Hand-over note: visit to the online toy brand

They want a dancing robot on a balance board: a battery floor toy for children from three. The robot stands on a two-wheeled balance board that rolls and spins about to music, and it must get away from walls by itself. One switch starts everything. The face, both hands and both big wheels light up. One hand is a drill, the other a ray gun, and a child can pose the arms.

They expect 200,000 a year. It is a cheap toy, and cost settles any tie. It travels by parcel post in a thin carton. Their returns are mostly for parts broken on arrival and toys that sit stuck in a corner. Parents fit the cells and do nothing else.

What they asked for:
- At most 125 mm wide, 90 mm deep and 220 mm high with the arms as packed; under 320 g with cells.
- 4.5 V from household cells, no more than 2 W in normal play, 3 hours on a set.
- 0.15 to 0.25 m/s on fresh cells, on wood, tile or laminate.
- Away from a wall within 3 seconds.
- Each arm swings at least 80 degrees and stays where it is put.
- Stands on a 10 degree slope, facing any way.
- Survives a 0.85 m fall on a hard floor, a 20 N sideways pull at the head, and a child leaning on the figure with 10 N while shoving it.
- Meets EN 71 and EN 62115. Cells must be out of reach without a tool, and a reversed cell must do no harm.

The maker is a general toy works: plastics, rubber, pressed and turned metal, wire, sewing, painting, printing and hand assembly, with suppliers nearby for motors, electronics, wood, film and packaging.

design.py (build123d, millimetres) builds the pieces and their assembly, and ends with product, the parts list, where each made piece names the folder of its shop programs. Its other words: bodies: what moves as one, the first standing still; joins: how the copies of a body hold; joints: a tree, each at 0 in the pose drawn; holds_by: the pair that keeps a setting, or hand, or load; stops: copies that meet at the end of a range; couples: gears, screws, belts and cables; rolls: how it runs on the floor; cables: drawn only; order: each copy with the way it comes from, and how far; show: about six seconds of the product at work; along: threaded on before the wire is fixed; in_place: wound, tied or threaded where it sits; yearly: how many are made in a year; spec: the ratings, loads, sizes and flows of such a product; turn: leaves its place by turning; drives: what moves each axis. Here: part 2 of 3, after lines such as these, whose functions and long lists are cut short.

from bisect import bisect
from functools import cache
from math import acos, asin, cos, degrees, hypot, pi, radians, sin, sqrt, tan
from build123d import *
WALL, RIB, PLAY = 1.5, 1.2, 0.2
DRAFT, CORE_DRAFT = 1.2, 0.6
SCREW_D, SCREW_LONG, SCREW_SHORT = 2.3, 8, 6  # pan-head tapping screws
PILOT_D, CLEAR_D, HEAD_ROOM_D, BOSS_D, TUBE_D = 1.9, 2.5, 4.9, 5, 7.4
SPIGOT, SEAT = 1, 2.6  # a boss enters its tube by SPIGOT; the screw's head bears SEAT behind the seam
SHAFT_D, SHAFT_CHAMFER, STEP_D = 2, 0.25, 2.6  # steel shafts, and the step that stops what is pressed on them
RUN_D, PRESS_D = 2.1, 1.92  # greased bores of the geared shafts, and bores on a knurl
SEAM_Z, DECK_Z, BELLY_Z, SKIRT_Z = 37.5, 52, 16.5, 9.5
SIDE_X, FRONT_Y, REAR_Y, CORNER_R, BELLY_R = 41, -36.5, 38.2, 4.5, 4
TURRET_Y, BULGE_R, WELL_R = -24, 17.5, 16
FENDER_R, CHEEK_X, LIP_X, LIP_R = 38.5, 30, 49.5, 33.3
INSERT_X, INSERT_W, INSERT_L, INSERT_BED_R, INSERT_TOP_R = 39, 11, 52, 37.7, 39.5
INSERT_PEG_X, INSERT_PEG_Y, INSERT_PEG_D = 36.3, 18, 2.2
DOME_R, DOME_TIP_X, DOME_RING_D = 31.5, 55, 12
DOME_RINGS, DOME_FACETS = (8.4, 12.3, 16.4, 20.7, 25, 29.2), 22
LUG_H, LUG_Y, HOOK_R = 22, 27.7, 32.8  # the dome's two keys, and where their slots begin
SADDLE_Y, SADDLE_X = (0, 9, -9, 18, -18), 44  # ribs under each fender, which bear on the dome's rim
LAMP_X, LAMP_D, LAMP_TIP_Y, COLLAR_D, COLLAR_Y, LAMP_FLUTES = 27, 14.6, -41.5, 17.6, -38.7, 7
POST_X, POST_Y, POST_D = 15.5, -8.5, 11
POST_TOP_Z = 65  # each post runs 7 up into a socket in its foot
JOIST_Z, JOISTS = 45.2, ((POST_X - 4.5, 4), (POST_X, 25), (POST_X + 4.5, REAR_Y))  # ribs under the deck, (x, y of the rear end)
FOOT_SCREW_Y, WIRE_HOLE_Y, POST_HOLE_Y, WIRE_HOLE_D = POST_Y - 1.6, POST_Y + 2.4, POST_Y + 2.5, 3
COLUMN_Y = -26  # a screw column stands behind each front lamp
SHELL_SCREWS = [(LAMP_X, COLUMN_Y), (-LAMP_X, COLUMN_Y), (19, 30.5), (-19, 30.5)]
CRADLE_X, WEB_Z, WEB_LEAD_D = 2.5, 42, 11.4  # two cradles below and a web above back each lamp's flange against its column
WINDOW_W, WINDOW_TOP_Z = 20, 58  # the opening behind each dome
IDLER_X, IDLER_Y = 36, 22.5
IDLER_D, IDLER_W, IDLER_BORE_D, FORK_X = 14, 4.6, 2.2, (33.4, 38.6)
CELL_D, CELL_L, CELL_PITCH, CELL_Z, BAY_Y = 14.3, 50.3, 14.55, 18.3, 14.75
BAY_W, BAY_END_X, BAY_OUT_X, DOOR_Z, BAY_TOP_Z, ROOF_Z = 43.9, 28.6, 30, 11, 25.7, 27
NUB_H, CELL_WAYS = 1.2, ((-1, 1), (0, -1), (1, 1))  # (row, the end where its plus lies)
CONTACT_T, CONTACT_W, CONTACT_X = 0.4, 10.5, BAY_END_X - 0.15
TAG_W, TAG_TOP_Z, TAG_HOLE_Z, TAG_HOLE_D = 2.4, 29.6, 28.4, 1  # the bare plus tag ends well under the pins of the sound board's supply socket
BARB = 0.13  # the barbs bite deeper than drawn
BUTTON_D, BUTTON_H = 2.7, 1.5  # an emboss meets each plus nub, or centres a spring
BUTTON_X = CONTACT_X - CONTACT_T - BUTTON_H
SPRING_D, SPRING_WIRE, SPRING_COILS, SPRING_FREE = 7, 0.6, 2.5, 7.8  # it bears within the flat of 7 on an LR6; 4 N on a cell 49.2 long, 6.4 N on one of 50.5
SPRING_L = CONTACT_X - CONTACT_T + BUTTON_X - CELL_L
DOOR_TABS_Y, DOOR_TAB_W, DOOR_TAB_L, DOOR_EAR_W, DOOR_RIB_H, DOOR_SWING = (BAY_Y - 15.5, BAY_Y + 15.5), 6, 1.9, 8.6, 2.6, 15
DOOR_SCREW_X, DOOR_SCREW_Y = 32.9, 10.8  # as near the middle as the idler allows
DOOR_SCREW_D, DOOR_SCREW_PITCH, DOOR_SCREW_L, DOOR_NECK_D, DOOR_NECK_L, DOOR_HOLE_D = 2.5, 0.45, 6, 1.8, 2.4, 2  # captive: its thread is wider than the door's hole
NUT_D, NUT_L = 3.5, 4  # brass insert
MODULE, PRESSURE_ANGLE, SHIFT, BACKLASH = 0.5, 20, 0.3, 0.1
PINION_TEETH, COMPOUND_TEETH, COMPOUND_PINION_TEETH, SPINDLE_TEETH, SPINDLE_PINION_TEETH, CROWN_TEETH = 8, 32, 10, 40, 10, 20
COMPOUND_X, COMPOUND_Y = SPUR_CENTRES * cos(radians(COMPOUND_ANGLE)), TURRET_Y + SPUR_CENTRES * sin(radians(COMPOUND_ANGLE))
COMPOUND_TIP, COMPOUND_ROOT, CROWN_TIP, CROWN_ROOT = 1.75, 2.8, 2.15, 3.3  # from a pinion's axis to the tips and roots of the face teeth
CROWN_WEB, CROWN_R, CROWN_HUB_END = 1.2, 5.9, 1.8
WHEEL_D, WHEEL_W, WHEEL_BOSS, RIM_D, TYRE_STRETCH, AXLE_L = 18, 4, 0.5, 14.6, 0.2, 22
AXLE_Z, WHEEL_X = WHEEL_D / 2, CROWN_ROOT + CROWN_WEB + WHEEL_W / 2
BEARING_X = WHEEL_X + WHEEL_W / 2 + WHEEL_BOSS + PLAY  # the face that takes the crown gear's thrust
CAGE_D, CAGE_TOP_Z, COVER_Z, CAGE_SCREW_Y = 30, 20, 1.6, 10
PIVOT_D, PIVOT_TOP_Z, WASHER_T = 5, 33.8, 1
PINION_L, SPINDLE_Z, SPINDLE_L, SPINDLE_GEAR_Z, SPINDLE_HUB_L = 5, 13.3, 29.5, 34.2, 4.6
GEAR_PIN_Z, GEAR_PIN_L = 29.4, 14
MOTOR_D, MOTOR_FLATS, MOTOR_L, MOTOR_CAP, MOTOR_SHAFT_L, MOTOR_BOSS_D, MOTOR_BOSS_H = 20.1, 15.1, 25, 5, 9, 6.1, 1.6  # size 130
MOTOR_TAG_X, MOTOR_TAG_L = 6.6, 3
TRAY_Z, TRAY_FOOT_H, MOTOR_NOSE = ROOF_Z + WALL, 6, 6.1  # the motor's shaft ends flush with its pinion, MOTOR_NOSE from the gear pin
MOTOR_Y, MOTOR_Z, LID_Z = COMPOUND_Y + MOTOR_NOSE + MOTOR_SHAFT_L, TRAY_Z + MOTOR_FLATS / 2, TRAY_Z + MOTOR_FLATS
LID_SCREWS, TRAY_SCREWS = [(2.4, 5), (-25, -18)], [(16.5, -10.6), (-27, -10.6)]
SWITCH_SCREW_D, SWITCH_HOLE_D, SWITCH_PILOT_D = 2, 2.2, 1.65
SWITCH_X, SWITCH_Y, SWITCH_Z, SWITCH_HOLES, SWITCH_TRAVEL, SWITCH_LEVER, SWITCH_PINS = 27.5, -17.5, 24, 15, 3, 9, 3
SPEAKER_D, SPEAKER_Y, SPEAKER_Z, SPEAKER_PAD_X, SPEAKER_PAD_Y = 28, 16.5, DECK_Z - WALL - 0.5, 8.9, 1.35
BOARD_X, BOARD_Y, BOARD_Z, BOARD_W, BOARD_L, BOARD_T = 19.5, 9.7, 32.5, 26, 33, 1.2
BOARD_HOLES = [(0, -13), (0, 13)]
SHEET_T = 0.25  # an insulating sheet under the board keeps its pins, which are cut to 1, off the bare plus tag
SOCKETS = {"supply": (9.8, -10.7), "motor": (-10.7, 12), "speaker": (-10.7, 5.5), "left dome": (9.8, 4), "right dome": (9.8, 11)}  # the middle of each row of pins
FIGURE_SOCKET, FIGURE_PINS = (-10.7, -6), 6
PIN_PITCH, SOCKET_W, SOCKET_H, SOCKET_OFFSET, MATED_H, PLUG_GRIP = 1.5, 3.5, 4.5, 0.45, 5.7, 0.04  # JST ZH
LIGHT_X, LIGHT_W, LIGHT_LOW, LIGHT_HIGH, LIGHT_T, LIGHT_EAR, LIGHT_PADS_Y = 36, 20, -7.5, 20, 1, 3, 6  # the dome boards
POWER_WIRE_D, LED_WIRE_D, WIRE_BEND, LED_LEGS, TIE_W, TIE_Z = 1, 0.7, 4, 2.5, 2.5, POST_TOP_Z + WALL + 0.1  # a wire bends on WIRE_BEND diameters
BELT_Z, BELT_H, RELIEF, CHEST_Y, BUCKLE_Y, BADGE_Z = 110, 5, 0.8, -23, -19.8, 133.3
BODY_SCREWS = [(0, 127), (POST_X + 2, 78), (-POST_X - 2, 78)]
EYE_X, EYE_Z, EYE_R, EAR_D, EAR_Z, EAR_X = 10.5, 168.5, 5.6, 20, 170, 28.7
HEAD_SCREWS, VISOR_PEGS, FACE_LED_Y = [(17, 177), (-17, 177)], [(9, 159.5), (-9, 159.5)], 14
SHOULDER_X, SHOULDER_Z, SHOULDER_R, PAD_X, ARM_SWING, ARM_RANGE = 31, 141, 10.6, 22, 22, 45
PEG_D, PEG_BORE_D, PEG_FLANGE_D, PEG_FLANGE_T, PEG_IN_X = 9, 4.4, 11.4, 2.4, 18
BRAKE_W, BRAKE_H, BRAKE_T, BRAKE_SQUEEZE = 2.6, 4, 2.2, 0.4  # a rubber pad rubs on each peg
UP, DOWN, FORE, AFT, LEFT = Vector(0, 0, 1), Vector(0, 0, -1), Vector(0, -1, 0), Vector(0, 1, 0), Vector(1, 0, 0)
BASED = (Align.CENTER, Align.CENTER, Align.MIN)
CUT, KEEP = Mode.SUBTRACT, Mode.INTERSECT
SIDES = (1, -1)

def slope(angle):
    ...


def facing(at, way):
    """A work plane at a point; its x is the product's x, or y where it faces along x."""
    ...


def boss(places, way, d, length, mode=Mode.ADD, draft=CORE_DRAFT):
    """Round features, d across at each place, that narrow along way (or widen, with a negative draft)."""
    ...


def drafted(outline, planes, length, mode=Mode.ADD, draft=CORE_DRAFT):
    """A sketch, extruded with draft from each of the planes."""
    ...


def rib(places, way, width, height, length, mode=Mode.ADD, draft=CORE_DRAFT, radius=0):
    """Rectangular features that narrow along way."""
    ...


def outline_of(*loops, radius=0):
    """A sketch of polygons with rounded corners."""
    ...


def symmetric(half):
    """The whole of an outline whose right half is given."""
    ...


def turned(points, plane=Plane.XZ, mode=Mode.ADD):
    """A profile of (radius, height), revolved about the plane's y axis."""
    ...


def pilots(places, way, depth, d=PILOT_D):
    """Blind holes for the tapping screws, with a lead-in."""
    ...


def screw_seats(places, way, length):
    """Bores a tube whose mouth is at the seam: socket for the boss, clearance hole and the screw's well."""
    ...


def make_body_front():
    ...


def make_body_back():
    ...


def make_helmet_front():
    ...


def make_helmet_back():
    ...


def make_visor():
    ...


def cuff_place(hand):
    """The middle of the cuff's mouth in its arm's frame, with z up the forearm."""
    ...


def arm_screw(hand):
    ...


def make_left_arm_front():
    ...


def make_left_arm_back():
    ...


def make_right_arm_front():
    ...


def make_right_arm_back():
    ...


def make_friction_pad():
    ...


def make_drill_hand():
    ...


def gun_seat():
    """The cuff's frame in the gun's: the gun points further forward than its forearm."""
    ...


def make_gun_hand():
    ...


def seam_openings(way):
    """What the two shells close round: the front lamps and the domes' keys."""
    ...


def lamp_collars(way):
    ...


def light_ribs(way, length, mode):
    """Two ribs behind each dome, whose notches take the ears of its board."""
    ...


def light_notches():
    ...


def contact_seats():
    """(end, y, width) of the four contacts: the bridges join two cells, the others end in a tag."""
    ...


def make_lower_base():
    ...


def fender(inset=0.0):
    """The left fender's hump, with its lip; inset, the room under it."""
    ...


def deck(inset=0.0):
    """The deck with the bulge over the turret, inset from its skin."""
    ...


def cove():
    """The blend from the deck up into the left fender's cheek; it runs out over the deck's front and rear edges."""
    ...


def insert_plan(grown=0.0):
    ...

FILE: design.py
def make_upper_base():
    ceiling, posts, blend = DECK_Z - WALL, [(s * POST_X, POST_Y) for s in SIDES], cove()
    with BuildPart() as shell:
        add(fender())
        mirror(about=Plane.YZ)
        add(deck())
        add([blend, blend.mirror(Plane.YZ)])
        add(lamp_collars(UP))
        with BuildPart() as pillars:
            boss([(x, y, POST_TOP_Z) for x, y in posts], DOWN, POST_D, POST_TOP_Z - ceiling, draft=-CORE_DRAFT)
            chamfer(pillars.edges().group_by(Axis.Z)[-1], 0.4)
        with BuildPart() as stud:  # stud between the feet
            boss([(0, POST_Y, ceiling)], UP, 10.5, 5.8, draft=3)
            fillet(stud.edges().group_by(Axis.Z)[-1], 2)
        with BuildPart(mode=CUT):  # the room inside, less its walls, bosses and ribs
            add(fender(WALL))
            boss([(SIDE_X - WALL, 0, SEAM_Z)], LEFT, 2 * LIP_R, 12, draft=0)
            rib([(SIDE_X - WALL / 2 - 0.2, 0, SEAM_Z + 40)], DOWN, 2.1, 80, 40, CUT)  # wall behind the dome
            with BuildPart(mode=CUT):  # saddle over the dome's rim
                rib([((SIDE_X - 1 + SADDLE_X) / 2, y, SEAM_Z + FENDER_R) for y in SADDLE_Y], DOWN, SADDLE_X - SIDE_X + 1, RIB + 0.2, FENDER_R / 2)
                boss([(CHEEK_X, 0, SEAM_Z)], LEFT, 2 * DOME_R + PLAY, LIP_X - CHEEK_X, CUT, 0)
            mirror(about=Plane.YZ)
            add(deck(WALL))
            boss([(x, y, SEAM_Z) for x, y in SHELL_SCREWS], UP, BOSS_D, DECK_Z - SEAM_Z, CUT, -CORE_DRAFT)
            rib([(s * LAMP_X, (FRONT_Y + COLUMN_Y) / 2, DECK_Z) for s in SIDES], DOWN, RIB + 0.15, COLUMN_Y - FRONT_Y, DECK_Z - WEB_Z, CUT)  # webs behind the lamps' flanges
            light_ribs(UP, 38, CUT)
            boss([(x, y, DECK_Z) for x, y in posts], DOWN, POST_D + 0.3, DECK_Z - JOIST_Z, CUT)  # each post runs on under the deck, into three ribs
            for x, end in JOISTS:
                rib([(s * x, (end + FRONT_Y - 2) / 2, DECK_Z) for s in SIDES], DOWN, RIB + 0.15, end - FRONT_Y + 2, DECK_Z - JOIST_Z, CUT)
            boss([(0, SPEAKER_Y, SPEAKER_Z - 1.1)], UP, SPEAKER_D + 2.6, 3, CUT, -2)  # nest of the speaker
        boss([(0, SPEAKER_Y, SPEAKER_Z - 1.1)], UP, SPEAKER_D + 0.3, 1.1, CUT, 2)
        boss([(0, SPEAKER_Y, SPEAKER_Z)], UP, SPEAKER_D - 4, ceiling - SPEAKER_Z, CUT, 2)
        for y, length in ((0, 21), (4, 19), (-4, 19), (8, 13), (-8, 13)):  # sound slots
            rib([(0, SPEAKER_Y + y, DECK_Z + 0.5)], DOWN, length, 2, 2.5, CUT, DRAFT, 0.9)
        boss([(x, y, JOIST_Z) for x, y in posts], UP, POST_D - 2.6, POST_TOP_Z - WALL - JOIST_Z, CUT)
        boss([(0, POST_Y, ceiling - 0.5)], UP, 7.4, 4.7, CUT, 3)
        boss([(x, FOOT_SCREW_Y, POST_TOP_Z) for x, _ in posts], DOWN, CLEAR_D, 2, CUT, 0)
        boss([(POST_X, POST_HOLE_Y, POST_TOP_Z)], DOWN, WIRE_HOLE_D - 0.4, 2, CUT, 0)
        with BuildPart(mode=CUT):  # beds of the fender inserts
            drafted(insert_plan(0.3), [facing((s * INSERT_X, 0, SEAM_Z + FENDER_R + 1), DOWN) for s in SIDES], 15)
            boss([(-LIP_X, 0, SEAM_Z)], LEFT, 2 * INSERT_BED_R, 2 * LIP_X, CUT, 0)
        boss([(s * INSERT_PEG_X, t * INSERT_PEG_Y, SEAM_Z + FENDER_R) for s in SIDES for t in SIDES], DOWN, INSERT_PEG_D + 0.1, 8, CUT, 0)
        rib([(s * INSERT_PEG_X, 0, SEAM_Z + FENDER_R + 1) for s in SIDES], DOWN, 3, 17, 5, CUT, DRAFT, 1)  # stray light for the inserts
        rib([(s * (SIDE_X - WALL / 2), 0, SEAM_Z - 1) for s in SIDES], UP, 3, WINDOW_W, WINDOW_TOP_Z - SEAM_Z + 1, CUT)
        boss([(x, y, SEAM_Z) for x, y in SHELL_SCREWS], DOWN, BOSS_D, SPIGOT, draft=6)
        pilots([(x, y, SEAM_Z - SPIGOT) for x, y in SHELL_SCREWS], UP, 13)
        seam_openings(UP)
        boss([(s * LAMP_X, FRONT_Y + WALL + 1.5, SEAM_Z) for s in SIDES], AFT, WEB_LEAD_D, WALL, CUT, 45)  # each web's lead-in for the flange
        light_notches()
    return shell.part


def polyhedron(polygons):
    return Solid(Shell([Face(Wire.make_polygon(points)) for points in polygons])).fix()


def clipped(polygon, point, normal):
    """What lies behind a plane, of a convex polygon."""
    heights, kept = [(p - point).dot(normal) for p in polygon], []
    for a, b, h, k in zip(polygon, polygon[1:] + polygon[:1], heights, heights[1:] + heights[:1]):
        if h <= 0:
            kept.append(a)
        if h * k < 0:
            kept.append(a + (b - a) * (h / (h - k)))
    return kept


def honeycomb(wide, high, centre):
    """A cap of raised six-sided facets in staggered rings, laid on an ellipsoid."""
    def tangent(r, turn):
        rise = sqrt(1 - (r / wide) ** 2)
        return Vector(r, 0, centre + high * rise).rotate(Axis.Z, turn), Vector(r / wide ** 2, 0, rise / high).normalized().rotate(Axis.Z, turn)

    def cell(point, normal, others):
        plane = Plane(point, z_dir=normal)
        polygon = [plane.from_local_coords((x, y)) for x, y in ((-60, -60), (60, -60), (60, 60), (-60, 60))]
        for other in others:
            if (other[0] - point).length > 0.01:
                polygon = clipped(polygon, *other)
        return polygon

    step, hub, foot = 360 / DOME_FACETS, (Vector(0, 0, centre + high - 0.2), UP), (Vector(0, 0, centre - 1), DOWN)
    planes = [tangent(r, (k + ring % 2 / 2) * step) for ring, r in enumerate(DOME_RINGS) for k in range(DOME_FACETS)] + [hub, foot]
    polygons = [cell(*hub, planes), cell(*foot, planes)]
    for r, (point, normal) in zip(DOME_RINGS, planes[::DOME_FACETS]):
        rim = cell(point, normal, planes)
        middle = sum(rim, Vector()) / len(rim)
        top = [middle + (p - middle) * (0.72 + r / 250) + normal * (0.12 + r / 120) for p in rim]
        facet = [top] + [[rim[k - 1], rim[k], top[k], top[k - 1]] for k in range(len(rim))]
        polygons += [[p.rotate(Axis.Z, k * step) for p in polygon] for k in range(DOME_FACETS) for polygon in facet]
    return polyhedron(polygons)


def make_dome():
    """It stands on its rim, with its two keys along x."""
    tip, wide, centre, key_z = DOME_TIP_X - SIDE_X - 0.1, DOME_R + 1.2, 1.2, -WALL - 0.4
    with BuildPart() as dome:
        add(honeycomb(wide, tip - 0.5 - centre, centre))
        boss([(0, 0, 0.5)], UP, 2 * DOME_R, tip, KEEP, DRAFT)
        boss([(0, 0, 0.5)], DOWN, 2 * DOME_R, 0.5, draft=0)
        with BuildSketch(Plane.XZ):
            a, b, edge = wide - WALL - 0.4, tip - 0.4 - centre - WALL, DOME_R - WALL - 0.1
            inside = [(r, centre + b * sqrt(1 - (r / a) ** 2)) for r in (edge, edge - 1.5, edge - 4, edge - 12, DOME_RING_D / 2 - 1.3)]
            with BuildLine():
                Polyline(inside[4], (0, inside[4][1]), (0, 0), (DOME_R - WALL, 0), inside[0])
                ThreePointArc(*inside[:3])
                ThreePointArc(*inside[2:])
            make_face()
        revolve(axis=Axis.Z, mode=CUT)
        ring = DOME_RING_D / 2
        turned([(ring - 2.3, tip - 1.4), (ring + 0.1, tip - 1.4), (ring - 0.4, tip), (ring - 1.8, tip)])  # hub ring
        with BuildPart():  # two hooked keys
            turned([(DOME_R - WALL, 0), (DOME_R - WALL, key_z - 1.3), (HOOK_R, key_z - 1.3), (HOOK_R, key_z), (DOME_R + 0.25, key_z), (DOME_R, key_z + 0.25), (DOME_R, 0)])
            Box(2 * HOOK_R + 1, LUG_H, 10, mode=KEEP)
    return dome.part


def make_fender_insert():
    """Curved about the x axis, with a diamond texture."""
    with BuildPart() as insert:
        with BuildSketch(Plane.XY.rotated((35, 0, 0))):
            with BuildLine():
                edge = INSERT_W / 2 + 0.5
                Polyline((-edge, INSERT_TOP_R - 0.6), (-edge, INSERT_BED_R + 0.03), (edge, INSERT_BED_R + 0.03), (edge, INSERT_TOP_R - 0.6))
                ThreePointArc((edge, INSERT_TOP_R - 0.6), (0, INSERT_TOP_R - 0.2), (-edge, INSERT_TOP_R - 0.6))
            make_face()
        revolve(axis=Axis.X, revolution_arc=110)
        with BuildSketch(mode=Mode.PRIVATE) as diamond:
            Polygon((1.15, 0), (0, 1.75), (-1.15, 0), (0, -1.75), align=None)
        studs = [(column * 1.3, row * 3) for row in range(-13, 14) for column in range(-3, 4) if (row + column) % 2 == 0]
        drafted(diamond.sketch, [Plane(Rot(turn, 0, 0) * Pos(x, 0, INSERT_TOP_R - 0.28 - x * x / 90)) for x, turn in studs], 0.32, draft=64)
        drafted(insert_plan(0.12), [facing((0, 0, INSERT_TOP_R - 15), UP)], 17, KEEP)
        for t in SIDES:
            boss([(INSERT_PEG_X - INSERT_X, t * INSERT_PEG_Y, sqrt((INSERT_BED_R + 0.6) ** 2 - INSERT_PEG_Y ** 2) - 0.1)], DOWN, INSERT_PEG_D, 3.6)
    return insert.part


def make_front_lamp():
    """It stands on its flange, which lies behind the front wall."""
    r, neck, tip = LAMP_D / 2, FRONT_Y + WALL + 1.5 - COLLAR_Y, FRONT_Y + WALL + 1.5 - LAMP_TIP_Y

    def cap(inset):
        with BuildSketch(Plane.XZ, mode=Mode.PRIVATE) as profile:
            with BuildLine():
                Polyline((1.6, tip - inset), (0, tip - inset - 0.5), (0, 0), (r - inset, 0), (r - inset - 0.1, neck - inset / 3))
                ThreePointArc((r - inset - 0.1, neck - inset / 3), (r - 2.2 - inset * 0.6, tip - 0.85 - inset * 0.9), (1.6, tip - inset))
            make_face()
        return profile.sketch

    with BuildPart() as lamp:
        revolve(cap(0), Axis.Z)
        with BuildPart(mode=CUT):  # flutes between the petals
            with PolarLocations(r / 2 + 1.3, LAMP_FLUTES, 90):
                with Locations((0, 0, neck)):
                    Box(r, 1, tip, align=BASED)
            revolve(cap(0.5), Axis.Z, mode=CUT)
        with BuildSketch():  # the flat of the flange keys it
            Circle(COLLAR_D / 2 - 0.4)
            Rectangle(COLLAR_D, COLLAR_D - 1, mode=KEEP)
            with Locations((0, -COLLAR_D / 4 + 0.25)):
                RectangleRounded(LAMP_D - 4, COLLAR_D / 2 - 0.5, 0.6)
        extrude(amount=RIB)
        revolve(cap(WALL), Axis.Z, mode=CUT)
    return lamp.part


def make_battery_door():
    """It swings in on its two tabs; ribs lead the load on its corners into the ear."""
    face, ear_l = SKIRT_Z + 0.1, 22
    ear = (DOOR_SCREW_X + (DOOR_EAR_W - ear_l) / 2, DOOR_SCREW_Y)
    with BuildPart() as door:
        with BuildSketch(Plane.XY.offset(face)):
            with Locations((0, BAY_Y)):
                RectangleRounded(2 * BAY_END_X, BAY_W - 0.5, 1)
            with Locations(*[(-BAY_OUT_X, y) for y in DOOR_TABS_Y]):
                RectangleRounded(2 * DOOR_TAB_L, DOOR_TAB_W, 0.8)
            with Locations(ear):
                SlotOverall(ear_l, DOOR_EAR_W)
        extrude(amount=DOOR_Z - face)
        rib([(0, BAY_Y + s * CELL_PITCH / 2, DOOR_Z) for s in SIDES], UP, 40, RIB, 3)  # ribs between the cells
        with BuildPart():  # a rim round the screw's head, and two ribs across the end
            rib([(*ear, face)], DOWN, ear_l - 0.2, DOOR_EAR_W - 0.2, DOOR_RIB_H, radius=4)
            rib([(*ear, face)], DOWN, ear_l - 2.8, DOOR_EAR_W - 2.8, DOOR_RIB_H, CUT, -CORE_DRAFT, 2.7)
            rib([(BAY_END_X - x, BAY_Y, face) for x in (1, 5)], DOWN, RIB, BAY_W - 2.5, DOOR_RIB_H)
        boss([(DOOR_SCREW_X, DOOR_SCREW_Y, DOOR_Z)], DOWN, DOOR_HOLE_D, WALL, CUT, 0)
    return door.part


def contact_flat(buttons, tag):
    """The plate of a contact: x across, y up from the bay's mouth, with a barb on each side."""
    half, high = (CONTACT_W + buttons[-1] - buttons[0]) / 2, BAY_TOP_Z - DOOR_Z - 0.1
    edge = [(half, 0.1), (half, high - 4), (half + BARB, high - 4), (half - 0.4, high)]
    return symmetric(edge + ([(TAG_W / 2, high), (TAG_W / 2, TAG_TOP_Z - DOOR_Z)] if tag else []))


def contact(buttons, tag=False):
    with BuildPart(mode=Mode.PRIVATE) as plate:
        with BuildSketch():
            add(outline_of(contact_flat(buttons, tag)))
            if tag:
                with Locations((0, TAG_HOLE_Z - DOOR_Z)):
                    Circle(TAG_HOLE_D / 2, mode=CUT)
        extrude(amount=CONTACT_T)
        for z, mode in ((CONTACT_T, Mode.ADD), (0, CUT)):
            boss([(x, CELL_Z - DOOR_Z, z) for x in buttons], UP, BUTTON_D + 2 * BUTTON_H, BUTTON_H, mode, 45)
    return plate.part


def make_end_contact():
    return contact([0], tag=True)


def make_bridge_contact():
    return contact([-CELL_PITCH / 2, CELL_PITCH / 2])


def make_cell_spring():
    with BuildPart() as spring:
        Cylinder(SPRING_D / 2, SPRING_L, align=BASED)
        Cylinder(SPRING_D / 2 - SPRING_WIRE, SPRING_L, align=BASED, mode=CUT)
    return spring.part


# ---------------------------------------------------------------- drive

def involute(angle):
    return tan(angle) - angle


def half_tooth(teeth, shift, r):
    """Half the angle that an involute tooth spans at radius r."""
    pitch, pressure = MODULE * teeth / 2, radians(PRESSURE_ANGLE)
    thick = MODULE * (pi / 2 + 2 * shift * tan(pressure)) - BACKLASH / 2
    return thick / (2 * pitch) + involute(pressure) - involute(acos(min(pitch * cos(pressure) / r, 1)))


def spur(teeth, shift):
    """The outline of an involute gear, with a tooth on +x."""
    pitch = MODULE * teeth / 2
    root, tip = pitch + MODULE * (shift - 1.25), pitch + MODULE * (shift + (1 if teeth > PINION_TEETH else 0.85))
    start = max(root, pitch * cos(radians(PRESSURE_ANGLE)))

    def flank(r, side):
        """Under the base circle the flanks run parallel."""
        half = half_tooth(teeth, shift, r) if r >= start else asin(start * sin(half_tooth(teeth, shift, start)) / r)
        return Vector(r, 0).rotate(Axis.Z, side * degrees(half))

    with BuildSketch(mode=Mode.PRIVATE) as outline:
        with BuildLine(mode=Mode.PRIVATE) as tooth:
            for s in SIDES:
                ThreePointArc(flank(start, s), flank((start + tip) / 2, s), flank(tip, s))
                if start > root:
                    Line(flank(root, s), flank(start, s))
            Line(flank(tip, -1), flank(tip, 1))
            Line(flank(root, 1), flank(root, -1).rotate(Axis.Z, 360 / teeth))
        make_face([edge.rotate(Axis.Z, k * 360 / teeth) for k in range(teeth) for edge in tooth.edges()])
    return outline.sketch


def crown_teeth(teeth, pinion, inner, outer, tip, root):
    """Face teeth for a pinion whose axis lies in z = 0; their flanks lean more toward the rim. A gap lies on +x."""
    sections = []
    for r in (inner, outer):
        rolling = r * pinion / teeth
        lean = tan(acos(MODULE * pinion / 2 * cos(radians(PRESSURE_ANGLE)) / rolling))
        half = pi * r / teeth - rolling * half_tooth(pinion, SHIFT, rolling) - BACKLASH * 0.35
        corners = [(min(max(half + (depth - rolling) * lean, 0.07), pi * r / teeth - 0.04), depth) for depth in (tip, root + 0.02)]
        sections.append(Wire.make_polygon([(r, s * y, -depth) for s in SIDES for y, depth in corners[::s]]))
    with PolarLocations(0, teeth, 180 / teeth):
        add(Solid.make_loft(sections, ruled=True))


def bore(d, low, high):
    """A shaft's bore, with a lead-in at each end."""
    turned([(0, low), (d / 2 + 0.15, low), (d / 2, low + 0.25), (d / 2, high - 0.25), (d / 2 + 0.15, high), (0, high)], mode=CUT)


def pinion(teeth):
    with BuildPart(mode=Mode.PRIVATE) as gear:
        extrude(spur(teeth, SHIFT), PINION_L - 1.2)
        boss([(0, 0, PINION_L - 1.2)], UP, collar_d(teeth), 1.2, draft=0)  # collar, which keeps it from splitting
        bore(PRESS_D, 0, PINION_L)
    return gear.part


def collar_d(teeth):
    return MODULE * (teeth + (2.8 if teeth > PINION_TEETH else 2.4))


def make_pinion():
    return pinion(PINION_TEETH)


def make_spindle_pinion():
    return pinion(SPINDLE_PINION_TEETH)


def make_compound_gear():
    """The motor's axis lies in z = 0; crown teeth and pinion both stand on the disc."""
    pitch, hub_end = MODULE * COMPOUND_TEETH / 2, MOTOR_Z - SPINDLE_GEAR_Z
    with BuildPart() as gear:
        boss([(0, 0, -COMPOUND_ROOT)], DOWN, 2 * pitch + 2.8, CROWN_WEB, draft=0)
        crown_teeth(COMPOUND_TEETH, PINION_TEETH, pitch - 0.2, pitch + 1.2, COMPOUND_TIP, COMPOUND_ROOT)
        extrude(Plane.XY.offset(-COMPOUND_ROOT) * spur(COMPOUND_PINION_TEETH, SHIFT), COMPOUND_ROOT + hub_end)
        boss([(0, 0, -COMPOUND_ROOT - CROWN_WEB)], DOWN, 4.4, 1.5, draft=0)
        bore(RUN_D, -COMPOUND_ROOT - CROWN_WEB - 1.5, hub_end)
    return gear.part


def make_spindle_gear():
    """The pad under its hub lies on the tray's bearing, and carries the turret when the toy is lifted."""
    with BuildPart() as gear:
        extrude(Plane.XY.offset(0.4) * spur(SPINDLE_TEETH, -SHIFT), 2.5)
        boss([(0, 0, 2.9)], DOWN, MODULE * SPINDLE_TEETH - 4.2, 1.2, CUT, 5)
        boss([(0, 0, 0)], UP, PIVOT_D + 2, 0.4, draft=0)
        boss([(0, 0, 0)], UP, 4.8, SPINDLE_HUB_L)
        bore(PRESS_D, 0, SPINDLE_HUB_L)
    return gear.part


def make_crown_gear():
    """The spindle's axis lies in z = 0."""
    with BuildPart() as gear:
        boss([(0, 0, -CROWN_ROOT)], DOWN, 2 * CROWN_R, CROWN_WEB, draft=0)
        crown_teeth(CROWN_TEETH, SPINDLE_PINION_TEETH, MODULE * CROWN_TEETH / 2, CROWN_R - 0.08, CROWN_TIP, CROWN_ROOT)  # from the pitch circle outward, clear of the pinion's tips
        boss([(0, 0, -CROWN_ROOT)], UP, 4.6, CROWN_ROOT + CROWN_HUB_END)
        bore(PRESS_D, -CROWN_ROOT - CROWN_WEB, CROWN_HUB_END)
    return gear.part


def shaft(length, step=None):
    """A shaft with chamfered ends; step is where its thicker part begins and ends."""
    with BuildPart(mode=Mode.PRIVATE) as rod:
        Cylinder(SHAFT_D / 2, length, align=BASED)
        chamfer(rod.edges().filter_by(GeomType.CIRCLE), SHAFT_CHAMFER)
        if step:
            boss([(0, 0, step[0])], UP, STEP_D, step[1] - step[0], draft=0)
    return rod.part


SPINDLE_STEP = (PINION_L, SPINDLE_GEAR_Z - SPINDLE_Z)  # pinion and gear stop on its two shoulders
AXLE_STEP = (AXLE_L / 2 + CROWN_HUB_END, AXLE_L / 2 + WHEEL_X - WHEEL_W / 2)  # crown gear and left wheel stop on it, the right wheel on the crown gear


def make_spindle():
    return shaft(SPINDLE_L, SPINDLE_STEP)


def make_axle():
    return shaft(AXLE_L, AXLE_STEP)


IDLER_PIN_L, IDLER_PIN_HEAD = 8.5, (3.4, 0.7)


def make_idler_pin():
    with BuildPart() as pin:
        add(shaft(IDLER_PIN_L + 0.3))
        boss([(0, 0, IDLER_PIN_L)], UP, *IDLER_PIN_HEAD, draft=0)
        fillet(pin.edges().group_by(Axis.Z)[-1], 0.3)
    return pin.part


def wheel(d, width, bore_d, flange=0.0, proud=0.0):
    """A dished wheel about its middle; a flange at -z stops its tyre, and a hub that stands proud at +z keeps the tyre off the wall."""
    r, w = d / 2, width / 2
    rim = [(r + flange, -w), (r + flange, 0.9 - w), (r, 0.9 - w), (r, w - 0.3), (r - 0.3, w)] if flange else [(r - 0.4, -w), (r, 0.4 - w), (r - 0.05, w - 0.4), (r - 0.45, w)]
    with BuildPart(mode=Mode.PRIVATE) as part:
        turned([(0, -w), *rim, (r - 1.3, w), (r - 1.4, 1.4 - w), (2.4, 1.4 - w), (2.3, w + proud), (0, w + proud)])
        bore(bore_d, -w, w + proud)
    return part.part


def make_drive_wheel():
    return wheel(RIM_D, WHEEL_W, PRESS_D, 0.8, WHEEL_BOSS)


def make_idler():
    return wheel(IDLER_D, IDLER_W, IDLER_BORE_D)


def make_tyre():
    with BuildPart() as tyre:
        boss([(0, 0, 0.9 - WHEEL_W / 2)], UP, WHEEL_D, WHEEL_W - 0.9, draft=0)
        fillet(tyre.edges().filter_by(GeomType.CIRCLE), 0.7)
        Cylinder(RIM_D / 2 - TYRE_STRETCH, WHEEL_W, mode=CUT)
    return tyre.part


def axle_bearings(way, length):
    """Two walls outside the wheels carry the axle in half bores, and stop the wheels' hubs."""
    far = Vector(0, 0, AXLE_Z) + way * length
    rib([far + LEFT * s * (BEARING_X + WALL / 2) for s in SIDES], -way, WALL + 2 * length * slope(CORE_DRAFT), CAGE_D, length, CUT)
    boss([far + AFT * s * CAGE_SCREW_Y for s in SIDES], -way, (BOSS_D if way.Z > 0 else TUBE_D) + 0.2, length, CUT)


def pivot_d(z):
    """The turret's pivot narrows upward with its draft."""
    return PIVOT_D - 2 * (z - CAGE_TOP_Z) * slope(CORE_DRAFT)


def make_turret_cage():
    r, run, low = CAGE_D / 2, (STEP_D + RUN_D - SHAFT_D) / 2, CAGE_TOP_Z - WALL
    with BuildPart() as cage:
        turned([(0, AXLE_Z), (r, AXLE_Z), (r - 0.15, CAGE_TOP_Z - 1.2), (r - 1, CAGE_TOP_Z - 0.3), (5, CAGE_TOP_Z - 0.3), (5, CAGE_TOP_Z), (PIVOT_D / 2, CAGE_TOP_Z),
                (pivot_d(PIVOT_TOP_Z - 0.3) / 2, PIVOT_TOP_Z - 0.3), (pivot_d(PIVOT_TOP_Z) / 2 - 0.3, PIVOT_TOP_Z), (0, PIVOT_TOP_Z)])
        with BuildPart(mode=CUT):
            boss([(0, 0, AXLE_Z)], UP, CAGE_D - 2.6, CAGE_TOP_Z - WALL - AXLE_Z)
            axle_bearings(UP, CAGE_TOP_Z - AXLE_Z)
        turned([(0, low), (run + 0.15, low), (run, low + 0.25), (run, low + 3), (run + 0.15, PIVOT_TOP_Z), (0, PIVOT_TOP_Z)], mode=CUT)  # the spindle's bearing, relieved above
        boss([(-AXLE_L / 2, 0, AXLE_Z)], LEFT, RUN_D, AXLE_L, CUT, 0)
        screws = [(0, s * CAGE_SCREW_Y, AXLE_Z) for s in SIDES]
        boss(screws, DOWN, BOSS_D, SPIGOT, draft=6)
        pilots([Vector(at) + DOWN * SPIGOT for at in screws], UP, 9)
    return cage.part


def make_turret_cover():
    r = CAGE_D / 2
    with BuildPart() as cover:
        turned([(0, COVER_Z), (r - 5.5, COVER_Z), (r - 2.6, 4), (r - 0.8, 6), (r - 0.1, 6.8), (r, AXLE_Z), (0, AXLE_Z)])
        with BuildPart(mode=CUT):
            turned([(0, COVER_Z + RIB), (r - 5.9, COVER_Z + RIB), (r - 3.4, 4.9), (r - 1.4, 7.2), (r - 1.3, AXLE_Z), (0, AXLE_Z)])
            axle_bearings(DOWN, AXLE_Z - COVER_Z)
        rib([(s * WHEEL_X, 0, AXLE_Z) for s in SIDES], DOWN, WHEEL_W + 1, WHEEL_D + 0.8, AXLE_Z, CUT)  # the wheels stand out through two slots
        boss([(-AXLE_L / 2, 0, AXLE_Z)], LEFT, RUN_D, AXLE_L, CUT, 0)
        screw_seats([(0, s * CAGE_SCREW_Y, AXLE_Z) for s in SIDES], DOWN, 6)
    return cover.part


def gearbox_plan(grown=0.0):
    """The room for the two gears and the motor."""
    with BuildSketch(mode=Mode.PRIVATE) as plan:
        with Locations((0, TURRET_Y)):
            Circle(11.2 + grown)
        with Locations((COMPOUND_X, COMPOUND_Y)):
            Circle(MOTOR_D / 2 + 0.25 + grown)
            Rectangle(MOTOR_D + 0.5 + 2 * grown, MOTOR_Y + MOTOR_L + 0.3 + grown - COMPOUND_Y, align=(Align.CENTER, Align.MIN))
    return plan.sketch

def make_gearbox_tray():
    high, top = LID_Z - ROOF_Z, facing((0, 0, LID_Z), DOWN)
    with BuildPart() as tray:
        drafted(gearbox_plan(1.3), [facing((0, 0, ROOF_Z), UP)], high)
        boss([(x, y, ROOF_Z) for x, y in LID_SCREWS], UP, BOSS_D + 0.2, high)
        screws, roots = [Vector(at) for at in TRAY_SCREWS], [Vector(6, TURRET_Y + 5), Vector(COMPOUND_X - 8, TRAY_SCREWS[1][1])]
        with BuildSketch(mode=Mode.PRIVATE) as feet:  # two feet carry the turret's load to the base
            for toe, root in zip(screws, roots):
                SlotCenterPoint((toe + root) / 2, toe, TUBE_D)
        drafted(feet.sketch, [facing((0, 0, ROOF_Z), UP)], TRAY_FOOT_H)
        with BuildSketch(mode=Mode.PRIVATE) as channel:
            SlotCenterPoint(screws[0] * 0.8 + roots[0] * 0.2, screws[0], HEAD_ROOM_D)
        drafted(channel.sketch, [facing((0, 0, TRAY_Z), UP)], TRAY_FOOT_H, CUT, -CORE_DRAFT)
        boss([screws[1] + UP * TRAY_Z], UP, HEAD_ROOM_D, TRAY_FOOT_H, CUT, -CORE_DRAFT)
        boss([(0, TURRET_Y, ROOF_Z)], DOWN, PIVOT_D + 3.6, ROOF_Z - CAGE_TOP_Z - WASHER_T)  # the turret's greased bearing runs on up to the spindle gear
        with BuildPart(mode=CUT):
            drafted(gearbox_plan().mirror(Plane.XZ), [top], MOTOR_FLATS)
            boss([(0, TURRET_Y, TRAY_Z)], UP, PIVOT_D + 3, SPINDLE_GEAR_Z - 0.1 - TRAY_Z, CUT)
            boss([(COMPOUND_X, COMPOUND_Y, TRAY_Z)], UP, 4.8, SPINDLE_GEAR_Z - 0.15 - TRAY_Z, CUT)
            rib([(COMPOUND_X, MOTOR_Y - 0.8, TRAY_Z)], UP, MOTOR_D + 2, 1.4, MOTOR_Z + 1 - TRAY_Z, CUT)  # cradle of the motor's nose
        rear = MOTOR_Y + MOTOR_L
        rib([(COMPOUND_X, rear + 1, LID_Z + 1)], DOWN, MOTOR_D - 3, 4, LID_Z + 1 - MOTOR_Z + 1.5, CUT)  # the motor's tags stand out here
        for y in (MOTOR_Y - 2, rear - 0.5):
            boss([(COMPOUND_X, y, MOTOR_Z)], AFT, MOTOR_BOSS_D + 0.1, 3, CUT, 0)
        rib([(COMPOUND_X, MOTOR_Y - 0.8, MOTOR_Z + 2)], DOWN, MOTOR_BOSS_D + 0.1, 3, 2, CUT, 0)
        boss([(0, TURRET_Y, CAGE_TOP_Z)], UP, PIVOT_D + PLAY, SPINDLE_GEAR_Z - CAGE_TOP_Z, CUT)
        boss([(0, TURRET_Y, CAGE_TOP_Z + WASHER_T)], UP, PIVOT_D + 0.8, 0.5, CUT, 40)
        boss([(COMPOUND_X, COMPOUND_Y, GEAR_PIN_Z)], UP, SHAFT_D + 0.04, SPINDLE_GEAR_Z - GEAR_PIN_Z, CUT, 0)
        boss([(x, y, TRAY_Z) for x, y in TRAY_SCREWS], DOWN, CLEAR_D, WALL, CUT, 0)
        pilots([(x, y, LID_Z) for x, y in LID_SCREWS], DOWN, SCREW_LONG)
        boss([(x, y, ROOF_Z) for x, y in LID_SCREWS], UP, BOSS_D - 2.4, high - SCREW_LONG - RIB, CUT)
    return tray.part


def make_gearbox_lid():
    with BuildPart() as lid:
        with BuildSketch(Plane.XY.offset(LID_Z)):
            add(gearbox_plan(1.15))
            with Locations(*LID_SCREWS):
                Circle(BOSS_D / 2 + 0.3)
        extrude(amount=RIB)
        boss([(0, TURRET_Y, LID_Z)], DOWN, 4.8, LID_Z - SPINDLE_GEAR_Z - SPINDLE_HUB_L - 0.4)
        boss([(COMPOUND_X, COMPOUND_Y, LID_Z)], DOWN, 4.8, LID_Z - MOTOR_Z - COMPOUND_ROOT - CROWN_WEB - 1.6)
        rib([(COMPOUND_X, MOTOR_Y - 0.8, LID_Z)], DOWN, MOTOR_BOSS_D - 0.3, RIB, LID_Z - MOTOR_Z - MOTOR_BOSS_D / 2 - 0.05)  # holds the motor's nose down
        rib([(COMPOUND_X + s * (MOTOR_D / 2 - 0.5), MOTOR_Y + y, LID_Z) for s in SIDES for y in (3, MOTOR_L - 3)], DOWN, RIB, 4, 1.5, draft=5)  # locate it in the tray
        boss([(0, TURRET_Y, LID_Z - 0.3)], DOWN, RUN_D, 8, CUT, 0)
        boss([(COMPOUND_X, COMPOUND_Y, GEAR_PIN_Z + GEAR_PIN_L + 0.3)], DOWN, SHAFT_D + 0.04, 4, CUT, 0)
        boss([(x, y, LID_Z) for x, y in LID_SCREWS], UP, CLEAR_D, RIB, CUT, 0)
    return lid.part


# ---------------------------------------------------------------- boards and bought parts

def make_sound_board():
    with BuildPart() as board:
        with BuildSketch():
            RectangleRounded(BOARD_W, BOARD_L, 1)
            with Locations(*BOARD_HOLES):
                Circle(CLEAR_D / 2, mode=CUT)
        extrude(amount=BOARD_T)
    return board.part


def make_insulating_sheet():
    """Drawn flat; it bends down over the board's pins, which aren't drawn."""
    with BuildPart() as sheet:
        with BuildSketch():
            Rectangle(BOARD_W - 1, BOARD_L - 1)
            with Locations(*BOARD_HOLES):
                Circle(CLEAR_D / 2, mode=CUT)
        extrude(amount=SHEET_T)
    return sheet.part


LIGHT_OUTLINE = symmetric([(LIGHT_W / 2, LIGHT_LOW), (LIGHT_W / 2, -LIGHT_EAR), (LIGHT_W / 2 + LIGHT_EAR, -LIGHT_EAR), (LIGHT_W / 2 + LIGHT_EAR, LIGHT_EAR),
                           (LIGHT_W / 2, LIGHT_EAR), (LIGHT_W / 2, LIGHT_HIGH)])


def make_dome_board():
    with BuildPart() as board:
        extrude(outline_of(LIGHT_OUTLINE, radius=0.6), LIGHT_T)
    return board.part


def make_motor():
    with BuildPart() as motor:
        for d, top, length in ((MOTOR_D, 0, MOTOR_L - MOTOR_CAP), (MOTOR_D - 1, MOTOR_CAP - MOTOR_L, MOTOR_CAP)):  # can and end cap
            with BuildSketch(Plane.XY.offset(top)):
                Circle(d / 2)
                Rectangle(d + 1, MOTOR_FLATS + d - MOTOR_D, mode=KEEP)
            extrude(amount=-length)
        fillet(motor.faces().sort_by(Axis.Z)[-1].edges(), 0.9)
        Cylinder(MOTOR_BOSS_D / 2, MOTOR_BOSS_H, align=BASED)
        Cylinder(SHAFT_D / 2 + 0.02, 2 * MOTOR_BOSS_H + 2, mode=CUT)
        boss([(0, 0, -MOTOR_L)], DOWN, MOTOR_BOSS_D, MOTOR_TAG_L / 2, draft=0)
        rib([(s * MOTOR_TAG_X, 0, -MOTOR_L) for s in SIDES], DOWN, 0.4, 2, MOTOR_TAG_L, draft=0)
    return motor.part


def make_motor_shaft():
    with BuildPart() as rod:
        boss([(0, 0, MOTOR_SHAFT_L)], DOWN, SHAFT_D, MOTOR_SHAFT_L + MOTOR_BOSS_H + 0.9, draft=0)
        chamfer(rod.edges().group_by(Axis.Z)[-1], 0.2)
    return rod.part


def make_capacitor():
    """A ceramic disc whose leads end on the motor's tags."""
    with BuildPart() as disc:
        with Locations((0, 0, 5)):
            Cylinder(2.2, 1.8, rotation=(90, 0, 0))
        fillet(disc.edges().filter_by(GeomType.CIRCLE), 0.7)
        for s in SIDES:
            with BuildLine():
                lead = FilletPolyline((s * MOTOR_TAG_X, 0, 0), (s * MOTOR_TAG_X, 0, 2), (s, 0, 4.5), radius=1)
            with BuildSketch(Plane(lead @ 0, z_dir=lead % 0)):
                Circle(0.22)
            sweep()
    return disc.part


def make_switch_body():
    """Slide switch with two ears; its lever points down."""
    with BuildPart() as body:
        with BuildSketch():
            RectangleRounded(SWITCH_HOLES + 4.5, 5.7, 1)
            with Locations(*[(s * SWITCH_HOLES / 2, 0) for s in SIDES]):
                Circle(SWITCH_HOLE_D / 2, mode=CUT)
        extrude(amount=0.5)
        Box(10.4, 5.7, 5.5, align=BASED)
        Box(SWITCH_TRAVEL + 3.1, 3.1, 1.5, align=BASED, mode=CUT)
        rib([(k * SWITCH_PINS, 0, 5.5) for k in (-1, 0, 1)], UP, 0.4, 1.6, 3, draft=0)
    return body.part


def make_switch_lever():
    with BuildPart() as lever:
        rib([(-SWITCH_TRAVEL / 2, 0, 1.45)], DOWN, 3, 3, SWITCH_LEVER + 1.45, draft=0)
        chamfer(lever.edges().group_by(Axis.Z)[0], 0.3)
    return lever.part


def make_speaker():
    """Its rim's front lies on z = 0, and its two solder pads at +x."""
    r = SPEAKER_D / 2
    with BuildPart() as speaker:
        turned([(0, -5), (6.3, -5), (6.75, -4.5), (6.75, -3.1), (11.4, -3.1), (r - 2.3, -1.1), (r, -1.1), (r, 0), (r - 2, 0), (r - 2, -0.4), (r - 4.8, -0.4), (4.9, -1.8), (0, -0.6)])
        rib([(SPEAKER_PAD_X, 0, -3.1)], DOWN, 3.6, 5.1, 0.6, draft=0)
        boss([(SPEAKER_PAD_X, s * SPEAKER_PAD_Y, -3.7) for s in SIDES], DOWN, 2.1, 0.2, draft=0)
    return speaker.part


def make_cell():
    with BuildPart() as cell:
        Cylinder(CELL_D / 2, CELL_L - NUB_H, align=BASED)
        fillet(cell.edges().filter_by(GeomType.CIRCLE), 0.45)
        Cylinder(2.55, CELL_L, align=BASED)
    return cell.part


def led(d, high):
    with BuildPart(mode=Mode.PRIVATE) as lamp:
        Cylinder(d / 2, high - d / 2, align=BASED)
        with Locations((0, 0, high - d / 2)):
            Sphere(d / 2)
        Cylinder(d / 2 + 0.4, 1, align=BASED)
        rib([(s * LED_LEGS / 2, 0, 0) for s in SIDES], DOWN, 0.5, 0.5, 4, draft=0)
    return lamp.part


def make_face_led():
    return led(5, 8.6)


def make_hand_led():
    return led(3, 5.16)


def screw(length, d=SCREW_D):
    r, head, high = d / 2, round(0.95 * d, 1), round(0.83 * d, 2)
    with BuildPart(mode=Mode.PRIVATE) as part:
        turned([(0, -length), (0.1 * d, -length), (r, 0.8 * d - length), (r, 0), (head, 0), (head, 0.48 * d), (0.64 * d, high), (0, high)])
        for width, height in ((2.4, 0.5), (0.5, 2.4)):  # cross recess
            rib([(0, 0, high)], DOWN, width, height, 1, CUT, 0)
    return part.part


def make_long_screw():
    return screw(SCREW_LONG)


def make_short_screw():
    return screw(SCREW_SHORT)


def make_switch_screw():
    return screw(SCREW_SHORT, SWITCH_SCREW_D)


def make_thrust_washer():
    with BuildPart() as washer:
        Cylinder(5, WASHER_T, align=BASED)
        Cylinder(2.65, WASHER_T, align=BASED, mode=CUT)
    return washer.part


def make_door_screw():
    """A pan-head screw with a neck; it is driven through the door once, and then lifts the door as it is undone."""
    r, neck = DOOR_SCREW_D / 2, DOOR_NECK_D / 2
    with BuildPart() as part:
        turned([(0, -DOOR_SCREW_L), (r - 0.3, -DOOR_SCREW_L), (r, 0.3 - DOOR_SCREW_L), (r, -DOOR_NECK_L), (neck, -DOOR_NECK_L), (neck, 0), (2 * r, 0), (2 * r, 0.9), (1.45, 2.1), (0, 2.1)])
        for width, height in ((2.6, 0.5), (0.5, 2.6)):  # cross recess
            rib([(0, 0, 2.1)], DOWN, width, height, 1.2, CUT, 0)
    return part.part


def make_door_insert():
    with BuildPart() as nut:
        boss([(0, 0, 0)], DOWN, NUT_D, NUT_L, draft=0)
        boss([(0, 0, 0)], DOWN, DOOR_SCREW_D, NUT_L, CUT, 0)
    return nut.part


def plug_nose(pins, mode, grip=0.0):
    """What a plug puts into its socket; a rib on one side keys it."""
    rib([(SOCKET_OFFSET, 0, SOCKET_H)], DOWN, SOCKET_W - 1 + grip, pins * PIN_PITCH + 0.5 + grip, SOCKET_H - 1, mode, 0)
    rib([(SOCKET_OFFSET + SOCKET_W / 2 - 0.25, 0, SOCKET_H)], DOWN, 0.5, 0.8, SOCKET_H - 2, mode, 0)


def socket(pins):
    """It stands on the middle of its row of pins, which aren't drawn."""
    with BuildPart(mode=Mode.PRIVATE) as part:
        rib([(SOCKET_OFFSET, 0, 0)], UP, SOCKET_W, (pins + 1) * PIN_PITCH, SOCKET_H, draft=0)
        plug_nose(pins, CUT)
    return part.part


def plug(pins):
    with BuildPart(mode=Mode.PRIVATE) as part:
        rib([(SOCKET_OFFSET, 0, SOCKET_H)], UP, SOCKET_W, (pins + 1) * PIN_PITCH, MATED_H - SOCKET_H, draft=0)
        plug_nose(pins, Mode.ADD, PLUG_GRIP)
    return part.part


def make_socket():
    return socket(2)


def make_plug():
    return plug(2)


def make_figure_socket():
    return socket(FIGURE_PINS)


def make_figure_plug():
    return plug(FIGURE_PINS)


def make_cable_tie():
    """Drawn tight round the figure's six wires, with its tail cut off."""
    with BuildPart() as tie:
        Cylinder(2, TIE_W, align=BASED)
        with Locations((0, 3, 0)):
            Box(3.6, 3, TIE_W + 1, align=BASED)
        Cylinder(1.2, TIE_W, align=BASED, mode=CUT)
    return tie.part


def make_gear_pin():
    return shaft(GEAR_PIN_L)


# ---------------------------------------------------------------- where the pieces stand

def at(point, way=UP):
    return Location(facing(point, way))


def arm_place(hand):
    return Pos(hand * SHOULDER_X, 0, SHOULDER_Z) * Rot(-ARM_SWING, 0, 0)


def hand_led_place(hand):
    return arm_place(hand) * cuff_place(hand) * Pos(0, 0, 5.4) * Rot(180, 0, 0)


def upright(point, way):
    """A place whose z points along x, one way or the other, and whose y points up."""
    return Location(Plane(point, x_dir=AFT * way, z_dir=LEFT * way))


TURRET = Pos(0, TURRET_Y, 0)
MOTOR = at((COMPOUND_X, MOTOR_Y, MOTOR_Z), FORE)
SWITCH = Pos(SWITCH_X, SWITCH_Y, SWITCH_Z)
BOARD_TOP = Pos(BOARD_X, BOARD_Y, BOARD_Z + BOARD_T)
COMPOUND_PHASE = 135  # its teeth meet gaps in the motor's pinion and in the spindle gear

if __name__ == "__main__":
    long_screw, short_screw, drive_wheel, tyre, friction_pad = make_long_screw(), make_short_screw(), make_drive_wheel(), make_tyre(), make_friction_pad()
    switch_screw, cell_spring, small_socket, small_plug = make_switch_screw(), make_cell_spring(), make_socket(), make_plug()
    dome, insert, lamp, dome_board, hand_led = make_dome(), make_fender_insert(), make_front_lamp(), make_dome_board(), make_hand_led()
    idler, idler_pin, cell, end_contact, bridge_contact = make_idler(), make_idler_pin(), make_cell(), make_end_contact(), make_bridge_contact()
    assembly = Compound(children=[
        make_lower_base(),  # Lower base-1
        make_upper_base(),  # Upper base-1
        *[upright((s * (SIDE_X + 0.1), 0, SEAM_Z), s) * dome for s in SIDES],  # Dome
        *[Pos(s * INSERT_X, 0, SEAM_Z) * Rot(0, 0, 90 - 90 * s) * insert for s in SIDES],  # Fender insert
        *[at((s * LAMP_X, FRONT_Y + WALL + 1.5, SEAM_Z), FORE) * lamp for s in SIDES],  # Front lamp
        make_battery_door(),  # Battery door-1
        make_body_front(),  # Body front-1
        make_body_back(),  # Body back-1
        make_helmet_front(),  # Helmet front-1
        make_helmet_back(),  # Helmet back-1
        make_visor(),  # Visor-1
        arm_place(1) * make_left_arm_front(),  # Left arm front-1
        arm_place(1) * make_left_arm_back(),  # Left arm back-1
        arm_place(-1) * make_right_arm_front(),  # Right arm front-1
        arm_place(-1) * make_right_arm_back(),  # Right arm back-1
        arm_place(1) * cuff_place(1) * gun_seat().inverse() * make_gun_hand(),  # Gun hand-1
        arm_place(-1) * cuff_place(-1) * make_drill_hand(),  # Drill hand-1
        *[at((s * (PEG_IN_X + BRAKE_W / 2 + 0.05), BRAKE_SQUEEZE - BRAKE_T - PEG_D / 2, SHOULDER_Z), AFT) * friction_pad for s in SIDES],  # Friction pad
        make_gearbox_tray(),  # Gearbox tray-1
        make_gearbox_lid(),  # Gearbox lid-1
        MOTOR * make_motor(),  # Motor-1
        MOTOR * make_motor_shaft(),  # Motor shaft-1
        at((COMPOUND_X, COMPOUND_Y + MOTOR_NOSE, MOTOR_Z), AFT) * make_pinion(),  # Pinion-1
        TURRET * Pos(0, 0, SPINDLE_Z) * make_spindle_pinion(),  # Spindle pinion-1
        Pos(COMPOUND_X, COMPOUND_Y, MOTOR_Z) * Rot(0, 0, COMPOUND_PHASE) * Rot(180, 0, 0) * make_compound_gear(),  # Compound gear-1
        Pos(COMPOUND_X, COMPOUND_Y, GEAR_PIN_Z) * make_gear_pin(),  # Gear pin-1
        TURRET * Pos(0, 0, SPINDLE_GEAR_Z) * make_spindle_gear(),  # Spindle gear-1
        TURRET * Pos(0, 0, SPINDLE_Z) * make_spindle(),  # Spindle-1
        TURRET * make_turret_cage(),  # Turret cage-1
        TURRET * make_turret_cover(),  # Turret cover-1
        TURRET * Pos(0, 0, CAGE_TOP_Z) * make_thrust_washer(),  # Thrust washer-1
        TURRET * at((-AXLE_L / 2, 0, AXLE_Z), LEFT) * make_axle(),  # Axle-1
        TURRET * at((0, 0, AXLE_Z), LEFT) * make_crown_gear(),  # Crown gear-1
        *[TURRET * at((s * WHEEL_X, 0, AXLE_Z), LEFT * s) * drive_wheel for s in SIDES],  # Drive wheel
        *[TURRET * at((s * WHEEL_X, 0, AXLE_Z), LEFT * s) * tyre for s in SIDES],  # Tyre
        *[at((s * IDLER_X, IDLER_Y, IDLER_D / 2), LEFT * s) * idler for s in SIDES],  # Idler
        *[at((s * (FORK_X[1] + 1.65 - IDLER_PIN_L), IDLER_Y, IDLER_D / 2), LEFT * s) * idler_pin for s in SIDES],  # Idler pin
        *[upright((s * CONTACT_X, y, DOOR_Z), -s) * end_contact for s, y, _ in contact_seats()[:2]],  # End contact
        *[upright((s * CONTACT_X, y, DOOR_Z), -s) * bridge_contact for s, y, _ in contact_seats()[2:]],  # Bridge contact
        *[at((s * (CONTACT_T - CONTACT_X), BAY_Y + k * CELL_PITCH, CELL_Z), LEFT * s) * cell_spring for k, s in CELL_WAYS],  # Cell spring
        *[at((s * (BUTTON_X - CELL_L), BAY_Y + k * CELL_PITCH, CELL_Z), LEFT * s) * cell for k, s in CELL_WAYS],  # Cell
        SWITCH * make_switch_body(),  # Switch body-1
        SWITCH * make_switch_lever(),  # Switch lever-1
        Pos(BOARD_X, BOARD_Y, BOARD_Z) * make_sound_board(),  # Sound board-1
        Pos(BOARD_X, BOARD_Y, BOARD_Z - SHEET_T) * make_insulating_sheet(),  # Insulating sheet-1
        *[BOARD_TOP * Pos(*place) * small_socket for place in SOCKETS.values()],  # Socket
        *[BOARD_TOP * Pos(*place) * small_plug for place in SOCKETS.values()],  # Plug
        BOARD_TOP * Pos(*FIGURE_SOCKET) * make_figure_socket(),  # Figure socket-1
        BOARD_TOP * Pos(*FIGURE_SOCKET) * make_figure_plug(),  # Figure plug-1
        *[upright((s * (LIGHT_X - LIGHT_T), 0, SEAM_Z), s) * dome_board for s in SIDES],  # Dome board
        Pos(0, SPEAKER_Y, SPEAKER_Z) * make_speaker(),  # Speaker-1
        Pos(COMPOUND_X, MOTOR_Y + MOTOR_L + 2.6, MOTOR_Z + 1) * make_capacitor(),  # Motor capacitor-1
        at((0, FACE_LED_Y, EYE_Z), FORE) * make_face_led(),  # Face LED-1
        *[hand_led_place(s) * hand_led for s in SIDES],  # Hand LED
        Pos(POST_X, POST_HOLE_Y, TIE_Z) * make_cable_tie(),  # Cable tie-1
        *[at((x, y, SEAM_Z - SEAT), DOWN) * long_screw for x, y in SHELL_SCREWS],  # Base screw
        *[at((x, SEAT, z), AFT) * long_screw for x, z in BODY_SCREWS],  # Body screw
        *[at((x, SEAT, z), AFT) * long_screw for x, z in HEAD_SCREWS],  # Helmet screw
        *[arm_place(s) * at(arm_screw(s) + AFT * SEAT, AFT) * long_screw for s in SIDES],  # Arm screw
        *[TURRET * at((0, s * CAGE_SCREW_Y, AXLE_Z - SEAT), DOWN) * long_screw for s in SIDES],  # Turret screw
        *[at((x, y, LID_Z + RIB)) * long_screw for x, y in LID_SCREWS],  # Lid screw
        *[at((x, y, TRAY_Z)) * long_screw for x, y in TRAY_SCREWS],  # Gearbox screw
        *[at((s * POST_X, FOOT_SCREW_Y, POST_TOP_Z - WALL), DOWN) * long_screw for s in SIDES],  # Foot screw
        *[SWITCH * at((s * SWITCH_HOLES / 2, 0, 0.5)) * switch_screw for s in SIDES],  # Switch screw
        *[at((BOARD_X + x, BOARD_Y + y, BOARD_Z + BOARD_T)) * short_screw for x, y in BOARD_HOLES],  # Board screw
        at((DOOR_SCREW_X, DOOR_SCREW_Y, SKIRT_Z + 0.1), DOWN) * make_door_screw(),  # Door screw-1
        at((DOOR_SCREW_X, DOOR_SCREW_Y, DOOR_Z), DOWN) * make_door_insert(),  # Door insert-1
    ])


# ---------------------------------------------------------------- the product

WHITE, BLACK, NATURAL = "#f1f2ef plastic", "black plastic", "#ece6d2 plastic"
BLUE, PALE_BLUE = "#1690dc translucent plastic", "#62aede translucent plastic"
RATIO = COMPOUND_TEETH / PINION_TEETH * SPINDLE_TEETH / COMPOUND_PINION_TEETH  # from the motor to the spindle
CROWN_RATIO, SHOW_RUN = CROWN_TEETH / SPINDLE_PINION_TEETH, 900
MOTOR_RPM, MOTOR_TORQUE, MOTOR_STALL, EFFICIENCY = 7000, 0.0004, 0.002, 0.8  # the 6 V winding on 4 V, behind the diode and the fuses


def made(material, finish, *names, **more):
    return {name: {"folder": name.lower().replace(" ", "_"), "material": material, "finish": finish, **more} for name in names}


def screws(length, *names):
    return {f"{name} screw": {"bought": f"TAPPING {SCREW_D}x{length}"} for name in names}


def copies(name, count):
    return [f"{name}-{k + 1}" for k in range(count)]


def hinge(name, on, point, axis, **more):
    return {"name": name, "type": "hinge", "on": on, "moves": name, "at": list(point), "axis": list(axis), **more}


def put(names, way=None, travel=30):
    step = {"put": [names] if isinstance(names, str) else names}
    return step | {"from": list(way), "travel": travel} if way else step


def arm_group(hand, name, tool, k):
    back = arm_place(hand) * Pos(0, 1, 0)
    way = back.position - arm_place(hand).position
    return {"group": f"{name.lower()} arm", "steps": [put(f"{name} arm front-1"), put([f"{tool} hand-1", f"Hand LED-{k}"], way), put(f"{name} arm back-1", way), put(f"Arm screw-{k}", way)]}


def arm_body(name, tool, k):
    return [f"{name} arm front-1", f"{name} arm back-1", f"{tool} hand-1", f"Hand LED-{k}", f"Arm screw-{k}"]


MOTOR_UNIT = {"bought": "small brushed DC motor 130 with knurled shaft, 6 V, 12500 rpm", "material": "steel"}
SWITCH_UNIT = {"bought": "slide switch SPDT with ears, 19.5 x 5.7, 3 mm travel, 1 A"}
CONNECTOR = {"material": "nylon", "finish": NATURAL}
AXLE_AT = (0, TURRET_Y, AXLE_Z)


def wire(d, colour, *corners, arm=None):
    """A hook-up wire that runs straight between its corners and bends round them. Beyond the shoulder it moves with the arm."""
    corners = [Vector(corner) for corner in corners]
    ways = [(b - a).normalized() for a, b in zip(corners, corners[1:])]
    stations = [(corners[0], ways[0])]
    for corner, before, after in zip(corners[1:], ways, ways[1:]):
        reach = WIRE_BEND * d * tan(radians(before.get_angle(after)) / 2)
        stations += [(corner - before * reach, before), (corner + after * reach, after)]
    stations.append((corners[-1], ways[-1]))
    return {"d": d, "finish": f"{colour} plastic",
            "through": [[arm if arm and abs(p.X) > PEG_IN_X and p.Z > BELT_Z - 10 else "base", list(p), list(way)] for p, way in stations]}


def pin(name, pole, z=BOARD_Z + BOARD_T + MATED_H):
    """Where a wire leaves its plug, or a point over it; the plus pole (1) is the nearer to the front."""
    x, y = SOCKETS.get(name) or (FIGURE_SOCKET[0], FIGURE_SOCKET[1] + 2 * PIN_PITCH * LANES[name])
    return Vector(BOARD_X + x, BOARD_Y + y - pole * PIN_PITCH / 2, z)
